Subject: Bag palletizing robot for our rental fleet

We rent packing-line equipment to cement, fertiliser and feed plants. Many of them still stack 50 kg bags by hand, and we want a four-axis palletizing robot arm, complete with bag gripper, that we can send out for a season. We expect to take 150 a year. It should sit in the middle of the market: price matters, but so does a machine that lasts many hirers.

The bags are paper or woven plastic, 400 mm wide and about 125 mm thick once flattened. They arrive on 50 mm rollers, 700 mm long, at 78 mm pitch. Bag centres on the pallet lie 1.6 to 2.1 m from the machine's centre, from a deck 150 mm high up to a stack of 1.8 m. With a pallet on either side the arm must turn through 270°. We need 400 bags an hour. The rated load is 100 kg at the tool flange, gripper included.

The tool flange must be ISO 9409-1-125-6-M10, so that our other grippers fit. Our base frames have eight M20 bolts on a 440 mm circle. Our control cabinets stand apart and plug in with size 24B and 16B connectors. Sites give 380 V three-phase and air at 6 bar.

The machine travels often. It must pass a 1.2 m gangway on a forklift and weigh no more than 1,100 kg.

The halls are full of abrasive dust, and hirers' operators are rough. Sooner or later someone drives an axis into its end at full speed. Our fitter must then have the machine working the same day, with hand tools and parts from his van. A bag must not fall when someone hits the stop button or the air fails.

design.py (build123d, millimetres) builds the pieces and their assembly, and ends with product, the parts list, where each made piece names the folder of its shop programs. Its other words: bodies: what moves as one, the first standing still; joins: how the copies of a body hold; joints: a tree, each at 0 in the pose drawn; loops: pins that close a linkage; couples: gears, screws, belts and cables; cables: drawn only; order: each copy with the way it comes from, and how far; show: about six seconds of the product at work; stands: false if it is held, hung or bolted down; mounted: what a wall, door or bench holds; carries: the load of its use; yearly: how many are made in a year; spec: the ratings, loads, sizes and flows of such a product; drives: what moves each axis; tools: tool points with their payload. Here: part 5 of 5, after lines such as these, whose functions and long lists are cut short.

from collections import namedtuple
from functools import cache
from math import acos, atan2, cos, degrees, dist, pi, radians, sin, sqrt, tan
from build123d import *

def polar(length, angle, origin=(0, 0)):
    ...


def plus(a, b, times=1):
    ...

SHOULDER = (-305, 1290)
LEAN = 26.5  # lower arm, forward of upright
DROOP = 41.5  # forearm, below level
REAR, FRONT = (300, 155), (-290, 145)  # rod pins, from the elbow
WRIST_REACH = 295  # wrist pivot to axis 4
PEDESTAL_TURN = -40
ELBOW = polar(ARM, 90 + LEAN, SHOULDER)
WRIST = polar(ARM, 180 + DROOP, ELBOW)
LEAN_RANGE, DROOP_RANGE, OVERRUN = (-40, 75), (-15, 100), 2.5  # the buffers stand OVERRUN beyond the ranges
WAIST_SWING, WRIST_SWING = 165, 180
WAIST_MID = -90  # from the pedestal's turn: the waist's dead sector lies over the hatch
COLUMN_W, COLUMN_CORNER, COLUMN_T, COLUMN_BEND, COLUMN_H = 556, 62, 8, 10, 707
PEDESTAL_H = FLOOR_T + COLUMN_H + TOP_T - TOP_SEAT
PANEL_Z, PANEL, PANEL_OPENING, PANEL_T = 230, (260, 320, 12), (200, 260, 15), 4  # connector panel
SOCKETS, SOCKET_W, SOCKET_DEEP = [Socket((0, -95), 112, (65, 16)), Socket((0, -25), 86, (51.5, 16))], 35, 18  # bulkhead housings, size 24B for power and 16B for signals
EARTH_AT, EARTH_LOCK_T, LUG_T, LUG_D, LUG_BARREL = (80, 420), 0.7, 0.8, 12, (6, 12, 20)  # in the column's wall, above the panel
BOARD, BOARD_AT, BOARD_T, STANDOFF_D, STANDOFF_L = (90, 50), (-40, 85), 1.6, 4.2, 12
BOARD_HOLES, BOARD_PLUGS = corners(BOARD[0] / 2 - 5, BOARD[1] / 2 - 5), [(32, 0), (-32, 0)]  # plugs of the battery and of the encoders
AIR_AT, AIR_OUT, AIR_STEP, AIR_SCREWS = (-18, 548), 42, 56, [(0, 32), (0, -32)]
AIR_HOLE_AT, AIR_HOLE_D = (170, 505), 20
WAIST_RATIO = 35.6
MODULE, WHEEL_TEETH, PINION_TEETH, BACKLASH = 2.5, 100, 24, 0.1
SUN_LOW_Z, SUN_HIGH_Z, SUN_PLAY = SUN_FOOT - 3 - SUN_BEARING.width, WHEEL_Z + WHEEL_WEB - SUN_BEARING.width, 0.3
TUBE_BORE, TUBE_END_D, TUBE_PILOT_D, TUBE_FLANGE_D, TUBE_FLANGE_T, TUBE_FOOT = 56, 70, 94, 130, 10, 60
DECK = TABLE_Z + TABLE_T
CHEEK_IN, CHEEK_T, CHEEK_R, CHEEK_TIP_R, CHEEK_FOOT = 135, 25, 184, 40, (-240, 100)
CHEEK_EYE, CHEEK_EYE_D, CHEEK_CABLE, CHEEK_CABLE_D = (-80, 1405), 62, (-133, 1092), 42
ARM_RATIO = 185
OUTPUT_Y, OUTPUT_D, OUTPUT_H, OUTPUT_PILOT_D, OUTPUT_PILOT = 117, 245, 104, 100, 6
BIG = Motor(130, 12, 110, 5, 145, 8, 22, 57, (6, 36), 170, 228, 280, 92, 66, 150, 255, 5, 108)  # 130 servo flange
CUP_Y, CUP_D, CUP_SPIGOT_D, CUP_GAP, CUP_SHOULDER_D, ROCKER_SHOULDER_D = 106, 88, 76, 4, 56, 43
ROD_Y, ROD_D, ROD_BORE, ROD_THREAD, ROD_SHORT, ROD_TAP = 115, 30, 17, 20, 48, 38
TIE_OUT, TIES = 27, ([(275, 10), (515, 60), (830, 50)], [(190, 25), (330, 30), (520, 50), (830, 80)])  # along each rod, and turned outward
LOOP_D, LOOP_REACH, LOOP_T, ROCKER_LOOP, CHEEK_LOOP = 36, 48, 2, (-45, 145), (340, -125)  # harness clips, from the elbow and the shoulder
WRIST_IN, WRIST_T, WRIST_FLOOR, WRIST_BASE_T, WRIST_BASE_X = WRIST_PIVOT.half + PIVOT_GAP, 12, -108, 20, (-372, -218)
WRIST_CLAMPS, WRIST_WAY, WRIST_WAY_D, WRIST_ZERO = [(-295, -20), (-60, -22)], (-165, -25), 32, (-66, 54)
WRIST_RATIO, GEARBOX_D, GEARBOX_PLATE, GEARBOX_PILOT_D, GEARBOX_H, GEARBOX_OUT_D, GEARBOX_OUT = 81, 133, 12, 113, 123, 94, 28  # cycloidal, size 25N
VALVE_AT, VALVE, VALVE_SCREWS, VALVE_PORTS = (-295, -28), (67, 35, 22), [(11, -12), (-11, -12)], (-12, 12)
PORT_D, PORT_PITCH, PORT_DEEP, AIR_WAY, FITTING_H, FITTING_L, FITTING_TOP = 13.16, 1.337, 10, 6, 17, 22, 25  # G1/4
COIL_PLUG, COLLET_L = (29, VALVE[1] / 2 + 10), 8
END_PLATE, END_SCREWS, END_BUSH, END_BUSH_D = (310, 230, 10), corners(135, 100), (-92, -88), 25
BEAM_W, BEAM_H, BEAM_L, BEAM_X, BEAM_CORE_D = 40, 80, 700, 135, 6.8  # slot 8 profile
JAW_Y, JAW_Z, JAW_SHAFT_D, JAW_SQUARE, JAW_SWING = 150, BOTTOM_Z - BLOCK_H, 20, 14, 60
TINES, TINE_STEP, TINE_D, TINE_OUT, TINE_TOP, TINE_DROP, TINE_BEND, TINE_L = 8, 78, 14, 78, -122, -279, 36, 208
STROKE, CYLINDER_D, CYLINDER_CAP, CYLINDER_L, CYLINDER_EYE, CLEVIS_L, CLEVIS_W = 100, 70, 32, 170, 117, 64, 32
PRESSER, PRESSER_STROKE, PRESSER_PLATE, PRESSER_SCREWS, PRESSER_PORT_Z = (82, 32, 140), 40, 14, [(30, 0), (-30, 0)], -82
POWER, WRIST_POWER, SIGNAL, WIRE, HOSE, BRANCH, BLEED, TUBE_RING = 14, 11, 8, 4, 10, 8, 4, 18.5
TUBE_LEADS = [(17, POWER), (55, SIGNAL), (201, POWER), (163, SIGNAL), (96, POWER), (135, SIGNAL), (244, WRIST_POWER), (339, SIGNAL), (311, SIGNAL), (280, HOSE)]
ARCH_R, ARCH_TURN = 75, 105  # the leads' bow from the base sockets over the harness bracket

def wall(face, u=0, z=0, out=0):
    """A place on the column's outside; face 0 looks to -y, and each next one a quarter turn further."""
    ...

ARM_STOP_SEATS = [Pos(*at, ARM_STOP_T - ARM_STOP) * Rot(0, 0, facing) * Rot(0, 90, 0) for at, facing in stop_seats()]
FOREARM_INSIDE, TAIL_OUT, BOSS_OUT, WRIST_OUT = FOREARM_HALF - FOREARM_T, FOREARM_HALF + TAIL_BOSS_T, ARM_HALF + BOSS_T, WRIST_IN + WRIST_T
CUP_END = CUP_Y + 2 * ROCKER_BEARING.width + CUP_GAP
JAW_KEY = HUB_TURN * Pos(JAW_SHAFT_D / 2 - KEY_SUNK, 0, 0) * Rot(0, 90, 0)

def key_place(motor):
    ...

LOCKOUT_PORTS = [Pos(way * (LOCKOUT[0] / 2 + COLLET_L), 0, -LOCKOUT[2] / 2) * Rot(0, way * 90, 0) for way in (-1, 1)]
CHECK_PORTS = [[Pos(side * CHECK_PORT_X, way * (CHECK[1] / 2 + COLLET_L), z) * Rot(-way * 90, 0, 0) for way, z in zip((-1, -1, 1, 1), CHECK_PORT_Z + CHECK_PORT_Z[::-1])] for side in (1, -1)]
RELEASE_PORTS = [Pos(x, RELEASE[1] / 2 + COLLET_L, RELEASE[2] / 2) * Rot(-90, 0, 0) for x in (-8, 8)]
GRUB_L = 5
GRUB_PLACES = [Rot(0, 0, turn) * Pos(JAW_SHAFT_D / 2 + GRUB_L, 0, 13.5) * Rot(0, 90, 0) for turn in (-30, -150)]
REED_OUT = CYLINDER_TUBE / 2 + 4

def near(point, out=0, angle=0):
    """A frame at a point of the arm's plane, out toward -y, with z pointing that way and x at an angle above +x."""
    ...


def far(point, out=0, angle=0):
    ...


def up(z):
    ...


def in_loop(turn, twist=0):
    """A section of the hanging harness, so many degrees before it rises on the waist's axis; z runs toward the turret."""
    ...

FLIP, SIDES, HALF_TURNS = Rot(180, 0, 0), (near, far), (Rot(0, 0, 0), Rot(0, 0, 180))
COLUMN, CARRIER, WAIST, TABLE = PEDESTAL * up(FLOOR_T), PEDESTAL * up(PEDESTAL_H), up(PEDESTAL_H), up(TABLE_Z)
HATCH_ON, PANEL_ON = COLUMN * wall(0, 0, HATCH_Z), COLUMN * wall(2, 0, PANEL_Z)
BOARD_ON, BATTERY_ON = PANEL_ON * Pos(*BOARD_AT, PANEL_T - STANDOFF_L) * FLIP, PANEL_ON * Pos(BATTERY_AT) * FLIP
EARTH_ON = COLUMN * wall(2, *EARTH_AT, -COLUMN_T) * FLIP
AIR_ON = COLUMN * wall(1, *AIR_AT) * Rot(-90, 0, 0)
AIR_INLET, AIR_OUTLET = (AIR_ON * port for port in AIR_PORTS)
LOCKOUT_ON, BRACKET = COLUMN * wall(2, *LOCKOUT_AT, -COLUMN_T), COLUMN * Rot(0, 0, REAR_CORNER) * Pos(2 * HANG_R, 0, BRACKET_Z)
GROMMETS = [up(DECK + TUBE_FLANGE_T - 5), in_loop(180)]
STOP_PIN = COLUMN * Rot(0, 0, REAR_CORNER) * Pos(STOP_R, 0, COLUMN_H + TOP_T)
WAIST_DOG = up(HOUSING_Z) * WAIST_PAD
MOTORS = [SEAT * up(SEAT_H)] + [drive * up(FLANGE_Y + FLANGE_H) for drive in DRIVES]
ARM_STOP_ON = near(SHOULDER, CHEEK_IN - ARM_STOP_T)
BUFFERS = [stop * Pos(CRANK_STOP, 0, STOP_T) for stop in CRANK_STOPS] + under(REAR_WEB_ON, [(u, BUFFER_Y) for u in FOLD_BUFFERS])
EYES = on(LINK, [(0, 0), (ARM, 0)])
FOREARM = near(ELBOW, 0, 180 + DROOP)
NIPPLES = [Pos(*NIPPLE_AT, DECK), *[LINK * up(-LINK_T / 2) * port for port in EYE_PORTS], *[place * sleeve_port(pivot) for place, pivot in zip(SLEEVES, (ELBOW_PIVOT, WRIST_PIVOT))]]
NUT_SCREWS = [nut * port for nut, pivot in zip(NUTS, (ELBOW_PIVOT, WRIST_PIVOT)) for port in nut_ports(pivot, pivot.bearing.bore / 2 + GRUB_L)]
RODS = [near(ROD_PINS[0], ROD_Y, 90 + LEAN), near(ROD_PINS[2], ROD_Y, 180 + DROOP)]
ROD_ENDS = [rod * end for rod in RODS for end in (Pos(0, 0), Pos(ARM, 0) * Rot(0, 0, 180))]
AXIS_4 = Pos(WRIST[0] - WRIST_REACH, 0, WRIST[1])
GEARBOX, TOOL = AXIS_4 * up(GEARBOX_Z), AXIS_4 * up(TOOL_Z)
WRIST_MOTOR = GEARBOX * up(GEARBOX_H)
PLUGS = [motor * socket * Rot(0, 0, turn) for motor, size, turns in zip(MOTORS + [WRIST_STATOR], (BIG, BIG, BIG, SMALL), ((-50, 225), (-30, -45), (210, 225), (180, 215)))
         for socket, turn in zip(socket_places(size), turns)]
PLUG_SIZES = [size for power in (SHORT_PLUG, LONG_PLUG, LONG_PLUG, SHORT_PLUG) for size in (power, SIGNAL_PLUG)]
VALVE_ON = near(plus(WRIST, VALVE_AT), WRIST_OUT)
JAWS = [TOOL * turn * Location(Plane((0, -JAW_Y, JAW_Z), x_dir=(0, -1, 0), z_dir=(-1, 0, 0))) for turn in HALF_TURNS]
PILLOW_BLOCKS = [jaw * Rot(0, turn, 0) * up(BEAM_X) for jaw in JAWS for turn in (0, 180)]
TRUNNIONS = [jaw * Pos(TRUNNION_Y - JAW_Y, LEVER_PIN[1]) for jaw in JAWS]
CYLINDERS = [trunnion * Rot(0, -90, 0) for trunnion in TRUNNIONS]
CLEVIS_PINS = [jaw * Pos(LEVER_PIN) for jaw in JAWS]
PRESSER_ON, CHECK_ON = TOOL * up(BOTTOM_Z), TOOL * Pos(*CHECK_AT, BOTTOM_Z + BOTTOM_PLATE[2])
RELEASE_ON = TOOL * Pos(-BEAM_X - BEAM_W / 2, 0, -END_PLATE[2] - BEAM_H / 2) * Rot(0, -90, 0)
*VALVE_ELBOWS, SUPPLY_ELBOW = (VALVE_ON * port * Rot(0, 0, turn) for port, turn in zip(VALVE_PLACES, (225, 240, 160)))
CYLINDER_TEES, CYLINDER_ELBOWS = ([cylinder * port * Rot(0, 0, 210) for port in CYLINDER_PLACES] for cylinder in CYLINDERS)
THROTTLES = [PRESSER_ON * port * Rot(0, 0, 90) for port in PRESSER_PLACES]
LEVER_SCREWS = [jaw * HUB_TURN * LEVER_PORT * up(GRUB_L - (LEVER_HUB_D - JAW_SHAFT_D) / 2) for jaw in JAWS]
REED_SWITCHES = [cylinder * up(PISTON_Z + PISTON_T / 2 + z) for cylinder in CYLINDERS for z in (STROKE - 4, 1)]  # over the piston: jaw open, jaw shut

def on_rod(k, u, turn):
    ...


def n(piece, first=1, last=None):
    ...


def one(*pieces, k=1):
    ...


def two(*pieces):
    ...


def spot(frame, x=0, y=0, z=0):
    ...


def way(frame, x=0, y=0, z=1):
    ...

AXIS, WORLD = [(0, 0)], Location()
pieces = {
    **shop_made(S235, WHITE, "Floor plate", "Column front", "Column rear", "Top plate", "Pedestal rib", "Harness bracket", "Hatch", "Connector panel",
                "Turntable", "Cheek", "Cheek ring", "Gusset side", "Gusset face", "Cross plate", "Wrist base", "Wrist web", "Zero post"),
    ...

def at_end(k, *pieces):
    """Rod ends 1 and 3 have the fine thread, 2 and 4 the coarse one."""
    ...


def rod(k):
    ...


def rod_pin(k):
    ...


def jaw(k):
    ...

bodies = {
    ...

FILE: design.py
    "turret": one("Waist reducer case", "Waist O-ring", "Waist housing", "Waist dog", "Dowel", "Turntable", "Cable tube", "High sun bearing inner", "Motor seat", "Pinion seal", "Pinion bearing outer")
    + one("Grease nipple", "Tube grommet", "Harness clip", "Clip screw", "Arm stop", "Waist plug")
    + two("Cheek", "Cheek ring", "Gusset face", "Cross plate", "Cable bush", "Arm reducer case", "Case O-ring", "Motor flange", "Input seal", "Shoulder buffer", "Crank stop", "Buffer", "Dog dowel", "Dog screw", "Motor plug")
    + n("Case screw", 1, 16) + n("Table screw", 1, 16) + n("Tube screw", 1, 4) + n("Seat screw", 1, 4) + n("Gusset side", 1, 4)
    + n("Flange screw", 1, 32) + n("Grease plug", 2, 5) + n("Motor stator", 1, 3) + n("Motor brake", 1, 3) + n("Motor encoder", 1, 3) + n("Motor screw", 1, 12) + n("Signal plug", 1, 3) + rod_pin(1),
    "waist wheel": one("Waist reducer sun", "Waist wheel", "Low sun bearing inner", "High sun bearing outer") + n("Wheel screw", 1, 8),
    "waist rotor": one("Motor rotor", "Motor key", "Waist pinion", "Pinion bearing inner", "Pinion washer", "Pinion screw"),
    "shoulder rotor": one("Motor rotor", "Motor key", k=2) + one("Arm reducer input gear", "Input screw"),
    "elbow rotor": one("Motor rotor", "Motor key", k=3) + one("Arm reducer input gear", "Input screw", k=2),
    "lower arm": one("Arm barrel", "Arm hub", "Arm web", "Rear web", "Arm nose", "Stop pad", "Stop dog", "Elbow boss", "Far elbow boss", "Arm reducer carrier", "Output O-ring", "Stub bearing outer")
    + one("Elbow shaft", "Elbow nut", "Elbow distance tube", "Elbow seal ring", "Elbow sliding bush", "Rocker spacer") + n("Nut grub screw", 1, 3) + n("Buffer", 3, 4)
    + two("Arm side", "Buffer bar", "Elbow bearing cone", "Rocker bearing inner") + n("Carrier screw", 1, 12) + one("End washer", "End screw", k=2),
    "crank": one("Crank", "Crank stub", "Crank pin", "Stub bearing inner", "Crank eye bearing inner", "Link washer", "Link screw") + n("Crank pin screw", 1, 8)
    + one("Arm reducer carrier", "Output O-ring", k=2) + n("Carrier screw", 13, 24),
    "link": one("Link", "Crank eye bearing outer", "Crank eye cap", "Link bearing outer", "Link cap") + n("Cap screw", 1, 12) + n("Grease nipple", 2, 3),
    "forearm": one("Tail plate", "Forearm top", "Forearm bottom", "Elbow sleeve", "Wrist sleeve", "Tail pin", "Tail sleeve", "End washer", "End screw") + n("Grease nipple", 4, 5)
    + two("Forearm side", "Tail boss", "Elbow bearing cup", "Wrist bearing cup", "Elbow seal", "Wrist seal") + one("Link bearing inner"),
    "rocker": one("Rocker", "Rocker cup", "Rocker rib", "Rocker ear") + two("Rocker bearing outer") + one("Harness clip", "Clip screw", k=2) + rod_pin(2) + rod_pin(3),
    "rear rod": rod(1) + n("Cable tie", 1, 3),
    "front rod": rod(2) + n("Cable tie", 4, 7),
    "wrist": one("Wrist side", "Far wrist side", "Wrist base", "Wrist web", "Horn post", "Post plug", "Horn", "Wrist grommet", "Wrist shaft", "Wrist nut", "Wrist distance tube", "Wrist seal ring", "Wrist sliding bush")
    + one("Wrist gearbox case", "Wrist motor stator", "Wrist motor brake", "Wrist motor encoder", "Wrist plug", "Valve", "Supply elbow") + n("Signal plug", 4) + n("Nut grub screw", 4, 6)
    + two("Wrist bearing cone", "Valve coil", "Valve screw", "Silencer", "Elbow fitting") + n("Gearbox screw", 1, 16) + n("Wrist motor screw", 1, 4) + rod_pin(4),
    "wrist rotor": one("Wrist motor rotor", "Wrist motor key", "Wrist gearbox input", "Input grub screw"),
    "gripper": one("Wrist gearbox output", "Tool flange", "End plate", "Centring ring", "Loop bush", "Bottom plate", "Hold-down cylinder", "Check valve", "Release valve") + n("Dowel", 2, 3) + n("Hub screw", 1, 6) + n("Tool screw", 1, 6)
    + n("Beam cap", 1, 4) + n("Slot nut", 1, 18) + n("Air gauge", 2) + n("Frame screw", 1, 10) + n("Pillow block", 1, 4) + n("Wide washer", 1, 8) + n("Block screw", 1, 8) + n("Trunnion block", 1, 4)
    + n("Trunnion screw", 1, 8) + n("Bush", 1, 4) + two("Beam", "Throttle elbow", "Check valve screw", "Release valve screw"),
    "near jaw": jaw(1),
    "far jaw": jaw(2),
    "near barrel": n("Cylinder barrel", 1) + two("Branch tee", "Reed switch"),
    "far barrel": n("Cylinder barrel", 2) + n("Elbow fitting", 3, 4) + n("Reed switch", 3, 4),
    "near piston": one("Cylinder rod", "Clevis", "Clevis pin", "Clip"),
    "far piston": one("Cylinder rod", "Clevis", "Clevis pin", "Clip", k=2),
    "hood": one("Hold-down rods", "Hood") + two("Hood screw"),
}


def joined(how, these, those):
    return [[a, b, how] for a in these for b in those]


def paired(how, these, those):
    return [[a, b, how] for a, b in zip(these, those)]


# Lip seals, bushes, dowels, standoffs and the regulator's knob grip by their makers' oversize, and are drawn at nominal size
# Screws are set with thread locker, and the faces above the waist's grease level with liquid gasket; neither is drawn
joins = (
    joined("weld", one("Column front", "Column rear"), one("Floor plate", "Top plate")) + joined("weld", one("Column front", "Harness bracket"), one("Column rear"))
    + joined("weld", n("Pedestal rib", 1, 4) + one("Stop socket", "Zero post"), one("Top plate")) + paired("weld", n("Pedestal rib", 1, 4), one("Column front", "Column front", "Column rear", "Column rear"))
    + joined("weld", two("Cheek", "Cross plate") + n("Gusset side", 1, 4), one("Turntable")) + joined("weld", two("Cross plate"), two("Cheek"))
    + paired("weld", two("Cheek ring"), two("Cheek")) + paired("weld", one("Arm stop", "Crank stop") + n("Crank stop", 2), two("Cheek") + n("Cheek", 2))
    + joined("weld", n("Gusset side", 1, 2), one("Cheek", "Gusset face")) + joined("weld", n("Gusset side", 3, 4), one("Cheek", "Gusset face", k=2))
    + joined("weld", one("Arm web", "Rear web", "Arm nose", "Arm barrel"), two("Arm side")) + [["Arm hub-1", "Arm side-1", "weld"]] + paired("weld", one("Elbow boss", "Far elbow boss"), two("Arm side"))
    + joined("weld", two("Buffer bar"), two("Arm side") + one("Rear web")) + joined("weld", one("Arm nose"), one("Arm web", "Rear web"))
    + joined("weld", one("Tail plate", "Forearm top", "Forearm bottom", "Elbow sleeve", "Wrist sleeve"), two("Forearm side")) + paired("weld", two("Tail boss"), two("Forearm side"))
    + joined("weld", one("Forearm top"), one("Tail plate", "Wrist sleeve")) + joined("weld", one("Forearm bottom"), one("Elbow sleeve", "Wrist sleeve"))
    + joined("weld", one("Stop pad"), one("Rear web", "Arm side")) + joined("weld", one("Stop dog"), one("Arm barrel", "Arm side"))
    + [["Rocker cup-1", "Rocker-1", "weld"]] + joined("weld", one("Rocker rib"), one("Rocker", "Rocker cup", "Rocker ear"))
    + joined("weld", one("Wrist base", "Wrist web"), one("Wrist side", "Far wrist side")) + joined("weld", one("Horn post"), one("Wrist side", "Far wrist side", "Horn"))
    + paired("weld", two("Jaw lever"), two("Lever hub"))
    + joined("press", n("Standoff", 1, 4), one("Connector panel")) + paired("press", two("Cable bush", "Tube grommet"), one("Cheek", "Cable tube") + ["Cheek-2", "Harness bracket-1"])
    + paired("press", one("Hose bush", "Wrist grommet", "Loop bush", "Air unit knob", "Stop sleeve", "Centring ring"), one("Column front", "Wrist side", "End plate", "Air unit", "Stop pin", "End plate"))
    + [["Post plug-1", "Horn post-1", "press"]]
    + joined("press", one("Low sun bearing inner", "High sun bearing outer"), one("Waist reducer sun")) + [["Pinion bearing inner-1", "Waist pinion-1", "press"]]
    + paired("press", one("Tube seal", "Pinion seal") + two("Input seal"), one("Waist reducer carrier", "Motor seat") + two("Motor flange"))
    + paired("press", n("Dowel", 1, 3), one("Waist housing", "Tool flange", "Tool flange")) + joined("press", two("Dog dowel"), one("Waist housing"))
    + paired("press", one("Crank stub", "Crank pin", "Stub bearing inner"), one("Crank", "Crank", "Crank stub"))
    + joined("press", one("Crank eye bearing outer", "Link bearing outer"), one("Link")) + joined("press", two("Rocker bearing outer"), one("Rocker cup"))
    + joined("press", two("Elbow bearing cup", "Elbow seal"), one("Elbow sleeve")) + joined("press", two("Wrist bearing cup", "Wrist seal"), one("Wrist sleeve"))
    + paired("press", n("Bush", 1, 6), n("Trunnion block", 1, 4) + two("Jaw lever")) + paired("press", n("Beam cap", 1, 4), one("Beam", "Beam") + one("Beam", "Beam", k=2))
    + joined("clamp", two("Reed switch"), one("Cylinder barrel")) + joined("clamp", n("Reed switch", 3, 4), n("Cylinder barrel", 2))
    + paired("snap", two("Clip"), two("Clevis pin"))
    + joined("tie", n("Cable tie", 1, 3), n("Levelling rod", 1)) + joined("tie", n("Cable tie", 4, 7), n("Levelling rod", 2))
)


def hinge(name, parent, child, frame, **more):
    return {"name": name, "type": "hinge", "on": parent, "moves": child, "at": spot(frame), "axis": way(frame), **more}


def slide(name, parent, child, frame, stroke):
    return {"name": name, "type": "slide", "on": parent, "moves": child, "at": spot(frame), "axis": way(frame), "range": [0, stroke]}


def loop(a, b, frame):
    return {"between": [a, b], "at": spot(frame), "axis": way(frame)}

# Each arm axis has its whole range with the other one where the arms stay between 33 and 147 degrees apart.
# A pin that bends backs both limits of the waist; buffers back those of the lower arm, of the forearm and of the angle between the arms.
# The controller alone keeps the tines off the floor and the gripper's turn.
joints = [
    hinge("waist", "pedestal", "turret", WAIST * up(60), range=[PEDESTAL_TURN + WAIST_MID + swing for swing in (-WAIST_SWING, WAIST_SWING)]),
    hinge("waist wheel", "turret", "waist wheel", WAIST * up(SUN_HIGH_Z)),
    hinge("waist rotor", "turret", "waist rotor", MOTORS[0]),
    hinge("shoulder", "turret", "lower arm", near(SHOULDER, OUTPUT_Y + 60), range=[angle - LEAN for angle in LEAN_RANGE], after={"elbow": sum(LEAN_RANGE) / 2 - DROOP}),
    hinge("shoulder rotor", "turret", "shoulder rotor", MOTORS[1]),
    hinge("elbow", "turret", "crank", near(SHOULDER, -OUTPUT_Y - 60), range=[angle - DROOP for angle in DROOP_RANGE], after={"shoulder": sum(DROOP_RANGE) / 2 - LEAN}),
    hinge("elbow rotor", "turret", "elbow rotor", MOTORS[2]),
    hinge("elbow pivot", "lower arm", "forearm", near(ELBOW)),
    hinge("link pivot", "crank", "link", EYES[0]),
    hinge("rocker pivot", "lower arm", "rocker", near(ELBOW, (CUP_Y + CUP_END) / 2)),
    hinge("rear rod pivot", "turret", "rear rod", RODS[0]),
    hinge("front rod pivot", "rocker", "front rod", RODS[1]),
    hinge("wrist pivot", "forearm", "wrist", near(WRIST)),
    hinge("gripper turn", "wrist", "gripper", GEARBOX, range=[-WRIST_SWING, WRIST_SWING]),
    hinge("wrist rotor", "wrist", "wrist rotor", WRIST_MOTOR),
    *[joint for k, side in enumerate(("near", "far")) for joint in (
        hinge(f"{side} trunnion", "gripper", f"{side} barrel", TRUNNIONS[k]),
        slide(f"{side} cylinder", f"{side} barrel", f"{side} piston", CYLINDERS[k], STROKE),
        hinge(f"{side} jaw", "gripper", f"{side} jaw", JAWS[k]))],
    slide("hold-down", "gripper", "hood", PRESSER_ON * up(-PRESSER[2]) * FLIP, PRESSER_STROKE),
]
loops = [loop("link", "forearm", EYES[1]), loop("rear rod", "rocker", ROD_ENDS[1]), loop("front rod", "wrist", ROD_ENDS[3]),
         loop("near piston", "near jaw", CLEVIS_PINS[0]), loop("far piston", "far jaw", CLEVIS_PINS[1])]
couples = [
    {"follows": "waist wheel", "drive": "waist", "ratio": -WAIST_RATIO, "between": one("Waist reducer sun", "Waist reducer carrier"), "unit": True},
    {"follows": "waist rotor", "drive": "waist wheel", "ratio": -WHEEL_TEETH / PINION_TEETH, "between": one("Waist pinion", "Waist wheel")},
    {"follows": "shoulder rotor", "drive": "shoulder", "ratio": ARM_RATIO, "between": one("Arm reducer input gear", "Arm reducer carrier"), "unit": True},
    {"follows": "elbow rotor", "drive": "elbow", "ratio": -ARM_RATIO, "between": one("Arm reducer input gear", "Arm reducer carrier", k=2), "unit": True},
    {"follows": "wrist rotor", "drive": "gripper turn", "ratio": WRIST_RATIO, "between": one("Wrist gearbox input", "Wrist gearbox output"), "unit": True},
]
# The 3 kW motors give their rated torque up to half the top speed and 3 kW above it; the controller slows heavy lifts at long reach to suit.
drives = [
    {"joint": "waist", "by": one("Motor stator", "Motor rotor"), "rated": 2390, "peak": 7000, "speed": 115, "brake": True},  # 19.1 N m x 148 x 0.85
    {"joint": "shoulder", "by": one("Motor stator", "Motor rotor", k=2), "rated": 3000, "peak": 7000, "speed": 97, "brake": True},  # 19.1 N m x 185 x 0.85
    {"joint": "elbow", "by": one("Motor stator", "Motor rotor", k=3), "rated": 3000, "peak": 7000, "speed": 97, "brake": True},
    {"joint": "gripper turn", "by": one("Wrist motor stator", "Wrist motor rotor"), "rated": 200, "peak": 460, "speed": 250, "brake": True},  # 3.2 N m x 81 x 0.8
    {"joint": "near cylinder", "by": one("Cylinder barrel", "Cylinder rod"), "rated": 1510, "peak": 1680, "speed": 250},  # pulling, which shuts the jaw
    {"joint": "far cylinder", "by": one("Cylinder barrel", "Cylinder rod", k=2), "rated": 1510, "peak": 1680, "speed": 250},
    {"joint": "hold-down", "by": one("Hold-down cylinder", "Hold-down rods"), "rated": 530, "peak": 589, "speed": 200},
]

UP, DOWN, NEAR, FAR, FORE, AFT = [0, 0, 1], [0, 0, -1], [0, -1, 0], [0, 1, 0], [-1, 0, 0], [1, 0, 0]


def via(body, frame, point=(0, 0, 0), heading=AFT):
    return [body, spot(frame, *point), way(frame, *heading)]


def cable(d, *stations, finish="black rubber"):
    return {"d": d, "finish": finish, "through": list(stations)}


def from_socket(k, u):
    return via("pedestal", PANEL_ON * Pos(SOCKETS[k].at), (u, 0, PANEL_T - SOCKET_DEEP), DOWN)


def up_the_tube(k):
    """The leads go down through the bracket's grommet, hang in a slack loop and rise to the tube's grommet.
    The 1160 between the two take the waist's swing at 142 degrees a metre, where the cables bear 180; at mid-range they are untwisted."""
    at, twist = polar(TUBE_RING, TUBE_LEADS[k][0]), PEDESTAL_TURN + WAIST_MID
    hanging = [GROMMETS[1] * up(-24), GROMMETS[1] * up(4), in_loop(90, twist / 6), in_loop(0, twist / 3)]
    rising = [up(PEDESTAL_H - 250) * Rot(0, 0, twist * 0.4), up(DECK - 25), up(DECK + TUBE_FLANGE_T)]
    return [via(body, frame, at, UP) for body, frames in (("pedestal", hanging), ("turret", rising)) for frame in frames]


def from_panel(socket, u, k):
    """From a base socket, in an arch to the bracket, and on to the turret."""
    arch = GROMMETS[1] * up(-40) * Rot(0, 0, ARCH_TURN) * Pos(-ARCH_R, 0) * Rot(0, 90, 0) * Pos(ARCH_R, 0) * Rot(0, 0, -ARCH_TURN)
    return [from_socket(socket, u), via("pedestal", PANEL_ON * Pos(SOCKETS[socket].at), (u / 2 + 10, 65 - 25 * socket, -105), (0.2, 1, -0.3)),
            via("pedestal", arch, polar(TUBE_RING, TUBE_LEADS[k][0]), UP), *up_the_tube(k)]


def into_plug(body, k):
    return via(body, PLUGS[k], (PLUG_SIZES[k].long, 0, PLUG_SIZES[k].high), FORE)


def hose_end(body, fitting, outlet, going):
    """At the fitting's side outlet 1 or -1, or its top one (0); going is 1 out of it and -1 into it."""
    return via(body, fitting, (outlet * FITTING_L, 0, FITTING_H if outlet else FITTING_TOP), (going * outlet, 0, going * (not outlet)))


def to_arm_motor(k, side, beside):
    """Through the cheek's bush, with a drip loop before the plug."""
    bush = side(CHEEK_CABLE) * Pos(beside, 0)
    return [via("turret", bush, (0, 0, out), UP) for out in (CHEEK_IN - 5, CHEEK_IN + CHEEK_T + 10)] + [
        via("turret", side((-165 + beside, 1056 + beside), 290), heading=(-0.6, 0, 1)), into_plug("turret", k)]


# The harness: up the rear rod, over the rocker and down the front rod, with a bow at each pivot
HARNESS = ([("turret", near(plus(SHOULDER, CHEEK_LOOP), ROD_Y, 90)), ("turret", near((36, 1400), 76, 90))]
           + [("rear rod", on_rod(0, *at) * Pos(0, -TIE_OUT)) for at in ((100, -45), (185, -18), TIES[0][0], (395, 35), *TIES[0][1:], (985, 10))]
           + [("rocker", near(plus(ELBOW, at), ROD_Y, angle)) for at, angle in (((333, 187), 132), ((225, 228), 185), (ROCKER_LOOP, 180), ((-215, 188), 177), ((-312, 183), 205))]
           + [("front rod", on_rod(1, *at) * Pos(0, -TIE_OUT)) for at in ((105, 10), *TIES[1])])
HORN_TIP = near(plus(WRIST, FRONT), ROD_Y, 180 + DROOP) * Pos(0, -42)
HARNESS_END = [("front rod", on_rod(1, 980, 50) * Pos(0, -TIE_OUT - 2)), ("wrist", HORN_TIP)]


def in_harness(out, across, stations=HARNESS):
    return [via(body, frame, (0, -out, across)) for body, frame in stations]


def at_wrist(x, y, z, heading):
    return via("wrist", AXIS_4, (x, y, z), heading)


def through_wrist(above, out):
    """From the horn's tip under its post, and in through the near side's bush."""
    x, z = WRIST_WAY[0] + WRIST_REACH, WRIST_WAY[1] + above
    return [at_wrist(above - 44, -110 - out, 115, (0.15, 0, -1)), at_wrist(above + 8, -114 - out, 48 + above, (1, -0.1, -0.9)), at_wrist(x - 46, -130 - out, z + 12, (1, 0, -0.35)),
            *[at_wrist(x, y, z, FAR) for y in (-WRIST_OUT - 4, -WRIST_IN + 2)]]


def on_gripper(x, y, z, heading):
    return via("gripper", TOOL, (x, y, z), heading)


def gripper_loop(x, y):
    """The free loop that lets the gripper turn half a turn each way; x and y are the lead's place in the end plate's bush."""
    return [at_wrist(-150, -170 + 3 * y - x, 50 + x - 3 * y, (-1, -0.2, 0.05)), at_wrist(-272 - 2 * x, -175 + 2 * y, -20, (0, 0, -1)), on_gripper(-180, -135 + 2 * y, 82 - 2 * x, (1, 0.6, -0.1)),
            *[on_gripper(*plus(END_BUSH, (-x, y)), z, DOWN) for z in (6, -END_PLATE[2])]]


def at_port(body, port, going):
    return via(body, port, heading=(0, 0, going))


def jaw_hose(k):
    """Valve to check valve, from there to both cylinders and over the beam to the release valve, and from the near cylinder on to the hold-down.
    k = 0 shuts the jaws and lowers the hood, and 1 undoes both."""
    x, y, side = 68 + 14 * k, 245 + 100 * k, 1 - 2 * k
    inlet, to_near, to_far, bleed = (CHECK_ON * port for port in CHECK_PORTS[k])
    return [cable(BRANCH, hose_end("wrist", VALVE_ELBOWS[k], 1, 1), *gripper_loop(-4.2 * side, 2), at_port("gripper", inlet, -1)),
            cable(BRANCH, at_port("gripper", to_near, 1), on_gripper(-82 - 14 * k, -150, -62 - 10 * k, NEAR),
                  on_gripper(-78 - 16 * k, -290 - 110 * k, -30, (0.1, -1, 0.6)), hose_end("near barrel", CYLINDER_TEES[k], -1, -1)),
            cable(BRANCH, hose_end("near barrel", CYLINDER_TEES[k], 1, 1), on_gripper(x, -y, -6, (0, 1, -0.3)), on_gripper(45 + 20 * k, -120 - 10 * k, -72 + 8 * k, (-0.6, 1, -0.6 + 0.4 * k)),
                  *[on_gripper(10, -70, -92, (-1, 0.5, -0.8))] * k, hose_end("gripper", THROTTLES[k], 1, -1)),
            cable(BRANCH, at_port("gripper", to_far, 1), on_gripper(-78 - 16 * k, 130, -58 - 6 * k, (0, 1, 0.35)), on_gripper(-x, y, -6, (0, 1, 0.3)), hose_end("far barrel", CYLINDER_ELBOWS[k], 1, -1)),
            cable(BLEED, at_port("gripper", bleed, 1), on_gripper(-98 - 7 * k, 118 - 8 * k, -36, (-0.15, 1, 0.7)), on_gripper(-BEAM_X, 152 - 10 * k, 0, FORE),
                  on_gripper(-170, 120 - 10 * k, -38 + 8 * k, (0, -1, -0.7)), at_port("gripper", RELEASE_ON * RELEASE_PORTS[k], -1))]


def at_switch(k, x, z, going):
    """At the side x or z of a reed switch; going is 1 out of it and -1 into it."""
    return via(("near barrel", "far barrel")[k // 2], REED_SWITCHES[k], (4.5 * x, REED_OUT + 1, 5 * z), (going * x, 0, going * z))


def coil_plug(k, going, x=0):
    return via("wrist", VALVE_ON * Pos((2 * k - 1) * (VALVE[0] / 2 + COIL_PLUG[0]) + x, COIL_PLUG[1] + 12, VALVE[2] / 2), heading=(0, going, 0))


def on_board(point, going):
    return via("pedestal", BOARD_ON * Pos(*point, BOARD_T + 8), heading=(0, 0, going))


# Supply. The cabinet, with its four drives, its 24 V unit and its stop relay, stands apart and plugs into the two base sockets.
#   380 V three-phase from the drives, power socket: waist, shoulder and elbow motors 9 A (27 peak) by 4 x 2.5 mm2, wrist motor 3 A (9 peak) by 4 x 1 mm2.
#   24 V DC 4 A from each drive's brake output: a screened pair in each motor's power lead. The stop button cuts torque and brake supply in the cabinet.
#   5 V DC 0.2 A and serial data from each drive, signal socket: one encoder lead a motor, with a pair for the back-up supply.
#   3.6 V 1 mA from the encoder battery and its fuse: through the battery board's diodes and storage capacitors to the four back-up pairs in the signal socket.
#   24 V DC 0.5 A from the controller's I/O, signal socket: one 8-core lead to the valve, its second coil and the jaws' reed switches,
#   which are in series for open and for shut. The stop button cuts both coils, and the valve then vents both lines. The moulded splitters on this lead are not drawn
#   Earth: from the power socket to its own screw, lug and serrated washer on bare metal in the column, and a core in each power lead.
#   Air at 6 bar from the shop's line: air unit, lock-out valve (which vents all up to the check valve), 10 hose to the valve, 8 hoses to the three cylinders.
#   The check valve on the gripper keeps the jaws on their bag at a stop, a lock-out or a hose burst ahead of it, but not if a short hose from it to a cylinder bursts. A gauge outside the front beam shows that air,
#   and the button beside it lets it out slowly, once the bag is set down. The hold-down's throttles make it follow the jaws.
cables = [
    cable(POWER, *from_panel(0, -12, 0), via("turret", MOTORS[0], (-62, 82, 52), (1, 0.5, 0)), via("turret", MOTORS[0], (30, 86, 44), (1, -0.1, -0.1)),
          via("turret", MOTORS[0], (82, 30, 40), (0, -1, 0)), via("turret", MOTORS[0], (78, -46, 56), (-0.25, -1, 0.5)), into_plug("turret", 0)),
    cable(SIGNAL, *from_panel(1, 5, 1), via("turret", WORLD, (26, -8, 1090), (0.4, -0.8, 1)), via("turret", WORLD, (54, -80, 1170), (0.1, -0.6, 1)), into_plug("turret", 1)),
    cable(POWER, *from_panel(0, 36, 2), *to_arm_motor(2, near, 5)),
    cable(SIGNAL, *from_panel(1, 31, 3), *to_arm_motor(3, near, -8)),
    cable(POWER, *from_panel(0, 12, 4), *to_arm_motor(4, far, 5)),
    cable(SIGNAL, *from_panel(1, 18, 5), *to_arm_motor(5, far, -8)),
    cable(WRIST_POWER, *from_panel(0, -36, 6), *in_harness(-4.5, -5, HARNESS + HARNESS_END), *through_wrist(4.5, 0),
          at_wrist(140, -15, 10, (0.15, 0.7, 1)), at_wrist(128, 35, 78, (-0.6, 0.55, 0.8)), into_plug("wrist", 6)),
    cable(SIGNAL, *from_panel(1, -8, 7), *in_harness(8, -4, HARNESS[:-1]), via("front rod", RODS[1], (670, -62, 25)), *in_harness(8, -4, HARNESS[-1:] + HARNESS_END), *through_wrist(-6.5, 4),
          at_wrist(150, -10, 5, (0.3, 0.7, 1)), at_wrist(135, 35, 90, (-0.7, 0.4, 0.8)), into_plug("wrist", 7)),
    cable(SIGNAL, *from_panel(1, -21, 8), *in_harness(5, 6, HARNESS + HARNESS_END), at_wrist(-58, -108, 95, DOWN), coil_plug(0, -1)),
    cable(HOSE, via("pedestal", AIR_OUTLET, (0, 0, FITTING_TOP), UP), via("pedestal", COLUMN * wall(1, AIR_HOLE_AT[0] - 50, AIR_AT[1] - 12, 56), heading=(1, -0.4, 0)),
          *[via("pedestal", COLUMN * wall(1, *AIR_HOLE_AT, out), heading=DOWN) for out in (4, -COLUMN_T - 4)], at_port("pedestal", LOCKOUT_ON * LOCKOUT_PORTS[0], -1)),
    cable(HOSE, at_port("pedestal", LOCKOUT_ON * LOCKOUT_PORTS[1], 1), via("pedestal", COLUMN, (-100, 215, 470), (-1, -0.4, -0.7)),
          *up_the_tube(9), *in_harness(-8, 9.5, HARNESS + HARNESS_END),
          at_wrist(-62, -128, 90, (-0.3, 0, -1)), at_wrist(-98, -122, -10, (-0.1, 0, -1)), hose_end("wrist", SUPPLY_ELBOW, 1, -1)),
    *jaw_hose(0), *jaw_hose(1),
    cable(WIRE, coil_plug(0, 1, 8), at_wrist(-10, -102, 46, AFT), coil_plug(1, -1, -8)),
    cable(WIRE, coil_plug(0, 1, -8), *gripper_loop(0, -5), on_gripper(-100, -150, -36, NEAR), on_gripper(-88, -300, 0, (0.3, -1, 0.1)), at_switch(0, 1, 0, -1)),
    cable(WIRE, at_switch(0, -1, 0, 1), on_gripper(62, -300, -18, (0.4, 1, -0.5)), on_gripper(100, -120, -25, FAR), on_gripper(100, 240, -25, FAR), on_gripper(70, 335, -14, (-1, 0.6, 0.2)), at_switch(2, 1, 0, -1)),
    *[cable(WIRE, at_switch(k, 0, -1, 1), at_switch(k + 1, 0, 1, -1)) for k in (0, 2)],
    cable(WIRE, via("pedestal", BATTERY_ON, (0, 0, 30), UP), via("pedestal", PANEL_ON, (23, 85, -55), FORE), on_board(BOARD_PLUGS[0], -1), finish="red plastic"),
    cable(WIRE, on_board(BOARD_PLUGS[1], 1), via("pedestal", PANEL_ON * Pos(SOCKETS[1].at), (-33, 0, PANEL_T - SOCKET_DEEP), UP), finish="grey plastic"),
    cable(WIRE, from_socket(0, 48), via("pedestal", PANEL_ON, (88, 20, -75), (0, 1, 0)), via("pedestal", EARTH_ON, (0, LUG_BARREL[2], EARTH_LOCK_T + (LUG_T + LUG_BARREL[0]) / 2), NEAR), finish="green plastic"),
    cable(WIRE, via("pedestal", AIR_ON, (AIR_STEP / 2, -AIR_OUT, -107), DOWN), via("pedestal", COLUMN * wall(1, 20, 290, 30), heading=NEAR),
          via("pedestal", COLUMN * wall(1, 216, 195, 4), heading=(1, -0.1, -0.3)), via("pedestal", COLUMN * wall(2, -216, 170, 6), heading=(1, -0.4, 0.2)),
          via("pedestal", COLUMN * wall(2, -120, 0, 25), heading=(0.2, -1, 0)), finish="#c8c8cc plastic"),  # drain
]


def put(copies, source=None, travel=60, **more):
    copies = [copies] if isinstance(copies, str) else copies
    return {"put": copies, **({"from": source, "travel": travel} if source else {}), **more}


def group(name, source, travel, *steps, aside=None):
    """aside: a short move that opens a gap before the long one."""
    arrival = put(f"@{name}", path=[aside, [travel * v for v in source]]) if aside else put(f"@{name}", source, travel)
    return [{"group": name, "steps": [step for item in steps for step in (item if isinstance(item, list) else [item])]}, arrival]


def each(piece, first, places, travel):
    """Copies that each go in against the z of their own place."""
    return [put(n(piece, k), way(place), travel) for k, place in enumerate(places, first)]


def both_sides(travel, *pieces):
    return [put(one(*pieces), NEAR, travel), put(one(*pieces, k=2), FAR, travel)]


def big_motor(k):
    return one("Motor stator", "Motor rotor", "Motor brake", "Motor encoder", k=k)


def arm_drive(k, out):
    key, inward = way(MOTORS[k] * key_place(BIG)), [-v for v in out]
    return [*group(f"reducer {k}", out, 130, put(one("Arm reducer case", "Arm reducer carrier", k=k)), put(n("Output O-ring", k), inward, 10), put(n("Case O-ring", k), out, 40)),
            put(n("Carrier screw", 12 * k - 11, 12 * k), out, 150),
            *group(f"flange {k}", out, 60, put(n("Motor flange", k)), put(n("Input seal", k), out, 30), put(n("Grease plug", 2 * k, 2 * k + 1), out, 30)),
            put(n("Flange screw", 16 * k - 15, 16 * k), out, 100),
            *group(f"motor {k}", out, 90, put(big_motor(k + 1)), put(n("Motor key", k + 1), key, 20), put(n("Arm reducer input gear", k), inward, 60), put(n("Input screw", k), inward, 35)),
            put(n("Motor screw", 4 * k + 1, 4 * k + 4), out, 300), put(n("Motor plug", k) + n("Signal plug", k + 1), DOWN, 30)]


def pivot_bearings(name):
    return [put(one(f"{name} bearing cup", f"{name} bearing cone"), NEAR, 50), put(one(f"{name} distance tube"), FAR, 130),
            put(one(f"{name} bearing cup", f"{name} bearing cone", k=2), FAR, 50), put(one(f"{name} seal ring"), NEAR, 25), *both_sides(20, f"{name} seal")]


def pivot_pin(name, k):
    return [put(one(f"{name} sliding bush"), FAR, 45), put(one(f"{name} shaft"), NEAR, 230), put(one(f"{name} nut"), FAR, 30), *each("Nut grub screw", 3 * k + 1, NUT_SCREWS[3 * k:3 * k + 3], 15)]


def levelling_rod(k, source):
    ends = [(2 * k - 1, way(RODS[k - 1], -1, 0, 0)), (2 * k, way(RODS[k - 1], 1, 0, 0))]
    steps = [put(n("Levelling rod", k))]
    for end, out in ends:
        steps += group(f"rod end {end}", out, 45, put(at_end(end, "rod end", "rod ball")), put(at_end(end, "jam nut"), [-v for v in out], 55))
    return (group(f"rod {k}", source, 80, *steps)
            + [step for end, _ in ends for step in (put(n("Rod spacer", end), source, 60), put(rod_pin(end)[0], FAR, 48 if k == 1 else 82), put(n("Pin washer", end), NEAR, 10), put(rod_pin(end)[-1], NEAR, 45))])


def jaw_steps(k):
    a, b, left, right, out = 2 * k - 1, 2 * k, way(JAWS[k - 1]), way(JAWS[k - 1], z=-1), way(JAWS[k - 1], 1, 0, 0)
    ends = [step for end, source in ((a, left), (b, right)) for step in (
        put(one("Pillow block", "Pillow block ring", k=end), source, 100),
        *[put(n("Grub screw", 2 * end - 1 + j), path=[[(GRUB_L + 0.5) * v for v in way(PILLOW_BLOCKS[end - 1] * place)], [20 * v for v in source]]) for j, place in enumerate(GRUB_PLACES)],
        put(n("Jaw arm", end), source, 25), put(n("Wide washer", 8 + end), source, 10), put(n("Jaw screw", end), source, 30))]
    inward = [-v for v in out]
    return group(f"jaw {k}", DOWN, 160, put(n("Jaw shaft", k)), each("Jaw key", k, [JAWS[k - 1] * JAW_KEY], 15),
                 group(f"lever {k}", left, 240, put(n("Lever hub", k)), put(n("Jaw lever", k), left, 40), put(n("Bush", 4 + k), left, 25)),
                 each("Lever grub screw", k, LEVER_SCREWS[k - 1:k], 15), ends,
                 put(n("Finger bar", a, b), inward, 30), put(n("Tine", TINES * (k - 1) + 1, TINES * k), inward, 30),
                 put(n("Arm screw", 4 * k - 3, 4 * k), out, 50), put(n("Tine screw", 12 * k - 11, 12 * k), out, 50))


def cylinder_steps(k):
    left, right, inward = way(JAWS[k - 1]), way(JAWS[k - 1], z=-1), way(CYLINDERS[k - 1])
    fittings = two("Branch tee") if k == 1 else n("Elbow fitting", 3, 4)
    blocks = [step for end, source in ((2 * k - 1, left), (2 * k, right)) for step in group(f"trunnion {end}", source, 25, put(n("Trunnion block", end)), put(n("Bush", end), left, 25))]
    return [*group(f"cylinder {k}", UP, 90, put(one("Cylinder barrel", "Cylinder rod", k=k)), put(n("Clevis", k), inward, 40), put(fittings, UP, 20),
                   put(n("Reed switch", 2 * k - 1, 2 * k), UP, 60), blocks)]


PANEL_OUT, PANEL_IN, HATCH_OUT, AIR_SIDE, DOG_OUT = way(PANEL_ON), way(PANEL_ON, z=-1), way(HATCH_ON), way(AIR_ON, 0, -1, 0), way(WAIST_DOG, 1, 0, 0)
order = [
    put("Floor plate-1"), put("Column front-1", UP, 20), *group("column rear", UP, 720, put("Column rear-1"), put("Harness bracket-1", way(BRACKET, -1, 0, 0), 20)),
    *group("pedestal top", UP, 140, put("Top plate-1"), put(n("Pedestal rib", 1, 4), DOWN, 20), put(one("Stop socket", "Zero post"), UP, 20)),
    put("Tube grommet-2", DOWN, 30),
    *group("waist gear", UP, 150, put(one("Waist reducer carrier", "Waist reducer case")), put("Tube seal-1", UP, 70), put("Grease plug-1", DOWN, 15),
           put("Waist O-ring-1", UP, 90), put("Waist housing-1", UP, 100), put(n("Case screw", 1, 16), DOWN, 90), put("Dowel-1", UP, 20),
           group("sun", UP, 140, put("Waist reducer sun-1"), put(one("Low sun bearing outer", "Low sun bearing inner"), DOWN, 20), put(one("High sun bearing outer", "High sun bearing inner"), UP, 20),
                 put("Waist wheel-1", UP, 30), put(n("Wheel screw", 1, 8), UP, 40))),
    put(n("Base screw", 1, 12), DOWN, 55),
    put(two("Dog dowel"), DOG_OUT, 30), put("Waist dog-1", DOG_OUT, 30), put(two("Dog screw"), DOG_OUT, 50),
    *group("waist stop", UP, 70, put("Stop pin-1"), put("Stop sleeve-1", UP, 70)), put("Stop screw-1", way(STOP_PIN, 1, 0, 0), 20),
    *group("turret frame", UP, 30, put("Turntable-1"), put(two("Cross plate"), UP, 20),
           group("near cheek", NEAR, 20, put("Cheek-1"), put("Cheek ring-1", NEAR, 20), put("Arm stop-1", FAR, 20)),
           group("far cheek", FAR, 120, put("Cheek-2"), put("Cheek ring-2", FAR, 20), put(two("Crank stop"), NEAR, 20)),
           put(n("Gusset side", 1, 2), NEAR, 90), put(n("Gusset side", 3, 4), FAR, 90), both_sides(30, "Gusset face")),
    put(n("Table screw", 1, 16), UP, 60), put("Grease nipple-1", UP, 20), *both_sides(40, "Cable bush"),
    *each("Shoulder buffer", 1, [ARM_STOP_ON * seat for seat in ARM_STOP_SEATS], 25), *each("Buffer", 1, BUFFERS[:2], 25),
    put("Cable tube-1", path=[[0, 0, 190], [350, 0, 0]]), put(n("Tube screw", 1, 4), UP, 35), put("Tube grommet-1", UP, 30), put("Harness clip-1", FAR, 10), put("Clip screw-1", FAR, 20),
    *group("waist motor", UP, 80, put(big_motor(1)), each("Motor key", 1, [MOTORS[0] * key_place(BIG)], 20), group("seat", DOWN, 70, put("Motor seat-1"), put("Pinion seal-1", UP, 35)),
           put(n("Motor screw", 1, 4), UP, 300), group("pinion", DOWN, 70, put("Waist pinion-1"), put(one("Pinion bearing outer", "Pinion bearing inner"), UP, 60)),
           put("Pinion washer-1", DOWN, 50), put("Pinion screw-1", DOWN, 70)),
    put(n("Seat screw", 1, 4), UP, 40), put(one("Waist plug", "Signal plug"), way(PLUGS[0]), 15),
    *group("lower arm", UP, 400,
           put("Arm side-1"), put("Arm barrel-1", FAR, 20), put("Stop dog-1", FAR, 170), put(one("Arm web", "Rear web"), FAR, 20), put(two("Buffer bar") + one("Stop pad"), FAR, 160), put("Arm nose-1", FAR, 160),
           put("Arm side-2", FAR, 30), put("Arm hub-1", NEAR, 20), put("Elbow boss-1", NEAR, 20), put("Far elbow boss-1", FAR, 20), each("Buffer", 3, BUFFERS[2:], 25),
           group("crank", FAR, 130, put("Crank-1"), put("Crank stub-1", NEAR, 40), put(one("Stub bearing outer", "Stub bearing inner"), NEAR, 25),
                 put("Crank pin-1", FAR, 110), put(n("Crank pin screw", 1, 8), FAR, 45)),
           group("link", NEAR, 120, put("Link-1"), [put(one(f"{eye} bearing outer", f"{eye} bearing inner"), NEAR, 45) for eye in ("Crank eye", "Link")],
                 put(one("Crank eye cap", "Link cap"), NEAR, 15), put(n("Cap screw", 1, 12), NEAR, 25), each("Grease nipple", 2, NIPPLES[1:3], 15)),
           put("Link washer-1", NEAR, 20), put("Link screw-1", NEAR, 35)),
    *arm_drive(1, NEAR), *arm_drive(2, FAR),
    *group("forearm", way(FOREARM, 0, -1, 0), 250,
           put("Forearm side-1"), put(one("Elbow sleeve", "Wrist sleeve"), FAR, 30), put(one("Forearm top", "Forearm bottom"), FAR, 130), put("Tail plate-1", FAR, 120), put("Forearm side-2", FAR, 30),
           both_sides(15, "Tail boss"), each("Grease nipple", 4, NIPPLES[3:], 15), pivot_bearings("Elbow"), pivot_bearings("Wrist"), aside=[0, 2, 0]),
    *pivot_pin("Elbow", 0),
    put("Tail pin-1", NEAR, 150), put("Tail sleeve-1", FAR, 45), put("End washer-1", FAR, 15), put("End screw-1", FAR, 45),
    *group("rocker", NEAR, 50, put("Rocker-1"), put("Rocker cup-1", FAR, 20), put("Rocker rib-1", FAR, 40), put("Rocker ear-1", FAR, 20),
           put(one("Rocker bearing outer", "Rocker bearing inner"), FAR, 25), put("Rocker spacer-1", NEAR, 40),
           put(one("Rocker bearing outer", "Rocker bearing inner", k=2), NEAR, 30), put("Harness clip-2", FAR, 10), put("Clip screw-2", FAR, 20)),
    put("End washer-2", NEAR, 15), put("End screw-2", NEAR, 45),
    *group("wrist", FORE, 160,
           put("Wrist side-1"), put(one("Wrist base", "Wrist web"), FAR, 20), put("Far wrist side-1", FAR, 20), put("Horn post-1", NEAR, 180), put("Horn-1", NEAR, 20),
           put("Wrist grommet-1", NEAR, 20), put("Post plug-1", FAR, 20),
           put(one("Wrist gearbox case", "Wrist gearbox output", "Wrist gearbox input"), UP, 220), put(n("Gearbox screw", 1, 16), UP, 180),
           group("valve", NEAR, 15, put(one("Valve") + two("Valve coil")), put(two("Elbow fitting"), UP, 15), put(two("Silencer"), DOWN, 15), put("Supply elbow-1", DOWN, 15)),
           put(two("Valve screw"), NEAR, 40), aside=[0, -2, 0]),
    *pivot_pin("Wrist", 1),
    *levelling_rod(1, way(RODS[0], 0, -1, 0)), *levelling_rod(2, way(RODS[1], 0, -1, 0)),
    *group("wrist motor", UP, 160, put(one("Wrist motor stator", "Wrist motor rotor", "Wrist motor brake", "Wrist motor encoder")), put("Wrist motor key-1", AFT, 20)),
    put(n("Wrist motor screw", 1, 4), UP, 190), put("Input grub screw-1", FORE, 45), put(one("Wrist plug") + n("Signal plug", 4), FAR, 20),
    *group("tool flange", DOWN, 25, put("Tool flange-1"), put("Dowel-2", UP, 20), put("Dowel-3", DOWN, 20)), put(n("Hub screw", 1, 6), DOWN, 70),
    *group("gripper", DOWN, 80,
           put("Bottom plate-1"), put("Check valve-1", UP, 20), put(two("Check valve screw"), DOWN, 25),
           [step for k, nuts in ((1, (2, 3, 6, 7, 10, 11, 14, 15, 17, 18)), (2, (1, 4, 5, 8, 9, 12, 13, 16))) for step in group(
               f"beam {k}", UP, 20, put(n("Beam", k)), put([f"Slot nut-{nut}" for nut in nuts], NEAR, 720), put(n("Beam cap", 2 * k - 1), NEAR, 20), put(n("Beam cap", 2 * k), FAR, 20))],
           put(n("Frame screw", 5, 8), DOWN, 30), put("Release valve-1", FORE, 20), put(two("Release valve screw"), FORE, 45), put("Air gauge-2", FORE, 15),
           group("hold-down", DOWN, 20, put(one("Hold-down cylinder", "Hold-down rods")), put(two("Throttle elbow"), NEAR, 15)), put(n("Frame screw", 9, 10), UP, 30),
           cylinder_steps(1), cylinder_steps(2), put(n("Trunnion screw", 1, 8), DOWN, 35),
           jaw_steps(1), jaw_steps(2), put(n("Wide washer", 1, 8), path=[[0, 0, -70], [600, 0, 0]]), put(n("Block screw", 1, 8), DOWN, 45),
           [step for k in (1, 2) for step in (put(n("Clevis pin", k), way(JAWS[k - 1], z=-1), 45), put(n("Clip", k), UP, 30))],
           put("Hood-1", FORE, 450), put(two("Hood screw"), DOWN, 20),
           group("end plate", UP, 20, put("End plate-1"), put(one("Centring ring", "Loop bush"), UP, 20)), put(n("Frame screw", 1, 4), UP, 30)),
    put(n("Tool screw", 1, 6), DOWN, 280),
    put(n("Cable tie", 1, 7), in_place="tied"),
    put("Hose bush-1", AIR_SIDE, 20), put("Lock-out valve-1", PANEL_IN, 600), put(two("Lock-out screw"), PANEL_OUT, 30),

    *group("air unit", AIR_SIDE, 20, put("Air unit-1"), put("Air unit knob-1", UP, 20), put("Air gauge-1", AIR_SIDE, 15),
           each("Straight fitting", 1, [AIR_INLET, AIR_OUTLET], 15)), put(two("Air unit screw"), AIR_SIDE, 20),
    *group("panel", PANEL_OUT, 60, put("Connector panel-1"), put(n("Standoff", 1, 4), PANEL_OUT, 20), put(one("Base socket", "Signal socket"), PANEL_OUT, 30), put(n("Socket screw", 1, 8), PANEL_OUT, 40),
           put("Battery board-1", PANEL_IN, 15), put(n("Board screw", 1, 4), PANEL_IN, 15), put("Encoder battery-1", PANEL_IN, 15), put(two("Battery screw"), PANEL_IN, 40)),
    *[put(copy, PANEL_IN, 15) for copy in one("Earth lock washer", "Earth lug", "Earth washer", "Earth screw")],
    put(n("Cover screw", 11, 16), PANEL_OUT, 20), put("Hatch-1", HATCH_OUT, 20), put(n("Cover screw", 1, 10), HATCH_OUT, 20),
]


# One valve works all three cylinders: the throttled hood comes down once the jaws are under the bag, and lifts after they open. As drawn, the air is off.
OPEN = {"near cylinder": STROKE, "far cylinder": STROKE}
SHUT = {"near cylinder": 0, "far cylinder": 0}


product = {
    "name": "Four-axis bag palletizer",
    "yearly": 150,
    "pieces": pieces, "bodies": bodies, "joins": joins, "joints": joints, "loops": loops, "couples": couples, "drives": drives, "cables": cables, "order": order,
    "tools": [{"on": "Tool flange-1", "at": spot(TOOL), "payload_kg": 100}],
    "show": [
        {"move": {"shoulder": 22, "elbow": 14, **OPEN}, "seconds": 1},
        {"move": SHUT, "seconds": 0.4},
        {"move": {"hold-down": PRESSER_STROKE}, "seconds": 0.2},
        {"move": {"shoulder": -6, "elbow": -22}, "seconds": 0.9},
        {"move": {"waist": -95, "shoulder": 14, "elbow": -16, "gripper turn": 90}, "seconds": 1.6},
        {"move": {"shoulder": 38, "elbow": 4}, "seconds": 0.8},
        {"move": OPEN, "seconds": 0.4},
        {"move": {"waist": 0, "shoulder": 0, "elbow": 0, "gripper turn": 0, "hold-down": 0, **SHUT}, "seconds": 1.7},
    ],
    "stands": False,
    "mounted": ["Floor plate-1"],  # by eight M20 anchors, inside a fence with gate switches that guards all that moves
    "carries": [{"on": n("Tine", 1, 2 * TINES), "newtons": 500}],  # a 50 kg bag
    "spec": {
        "grams": 850000,
        "volts": 380,
        "mates": [["Tool flange-1", "PCD 125"], ["Floor plate-1", "PCD 440"]],
        "work": [{"drive": f"{side} cylinder", "by": "fluid", "out": f"{side} jaw", "travel": JAW_SWING, "newtons": 95000, "rated": 1510} for side in ("near", "far")],
        "flows": [{"of": "air", "bar": 6, "in": spot(AIR_INLET, z=-3), "out": spot(AIR_OUTLET, z=FITTING_TOP - 3), "bore": AIR_WAY}],
    },
}
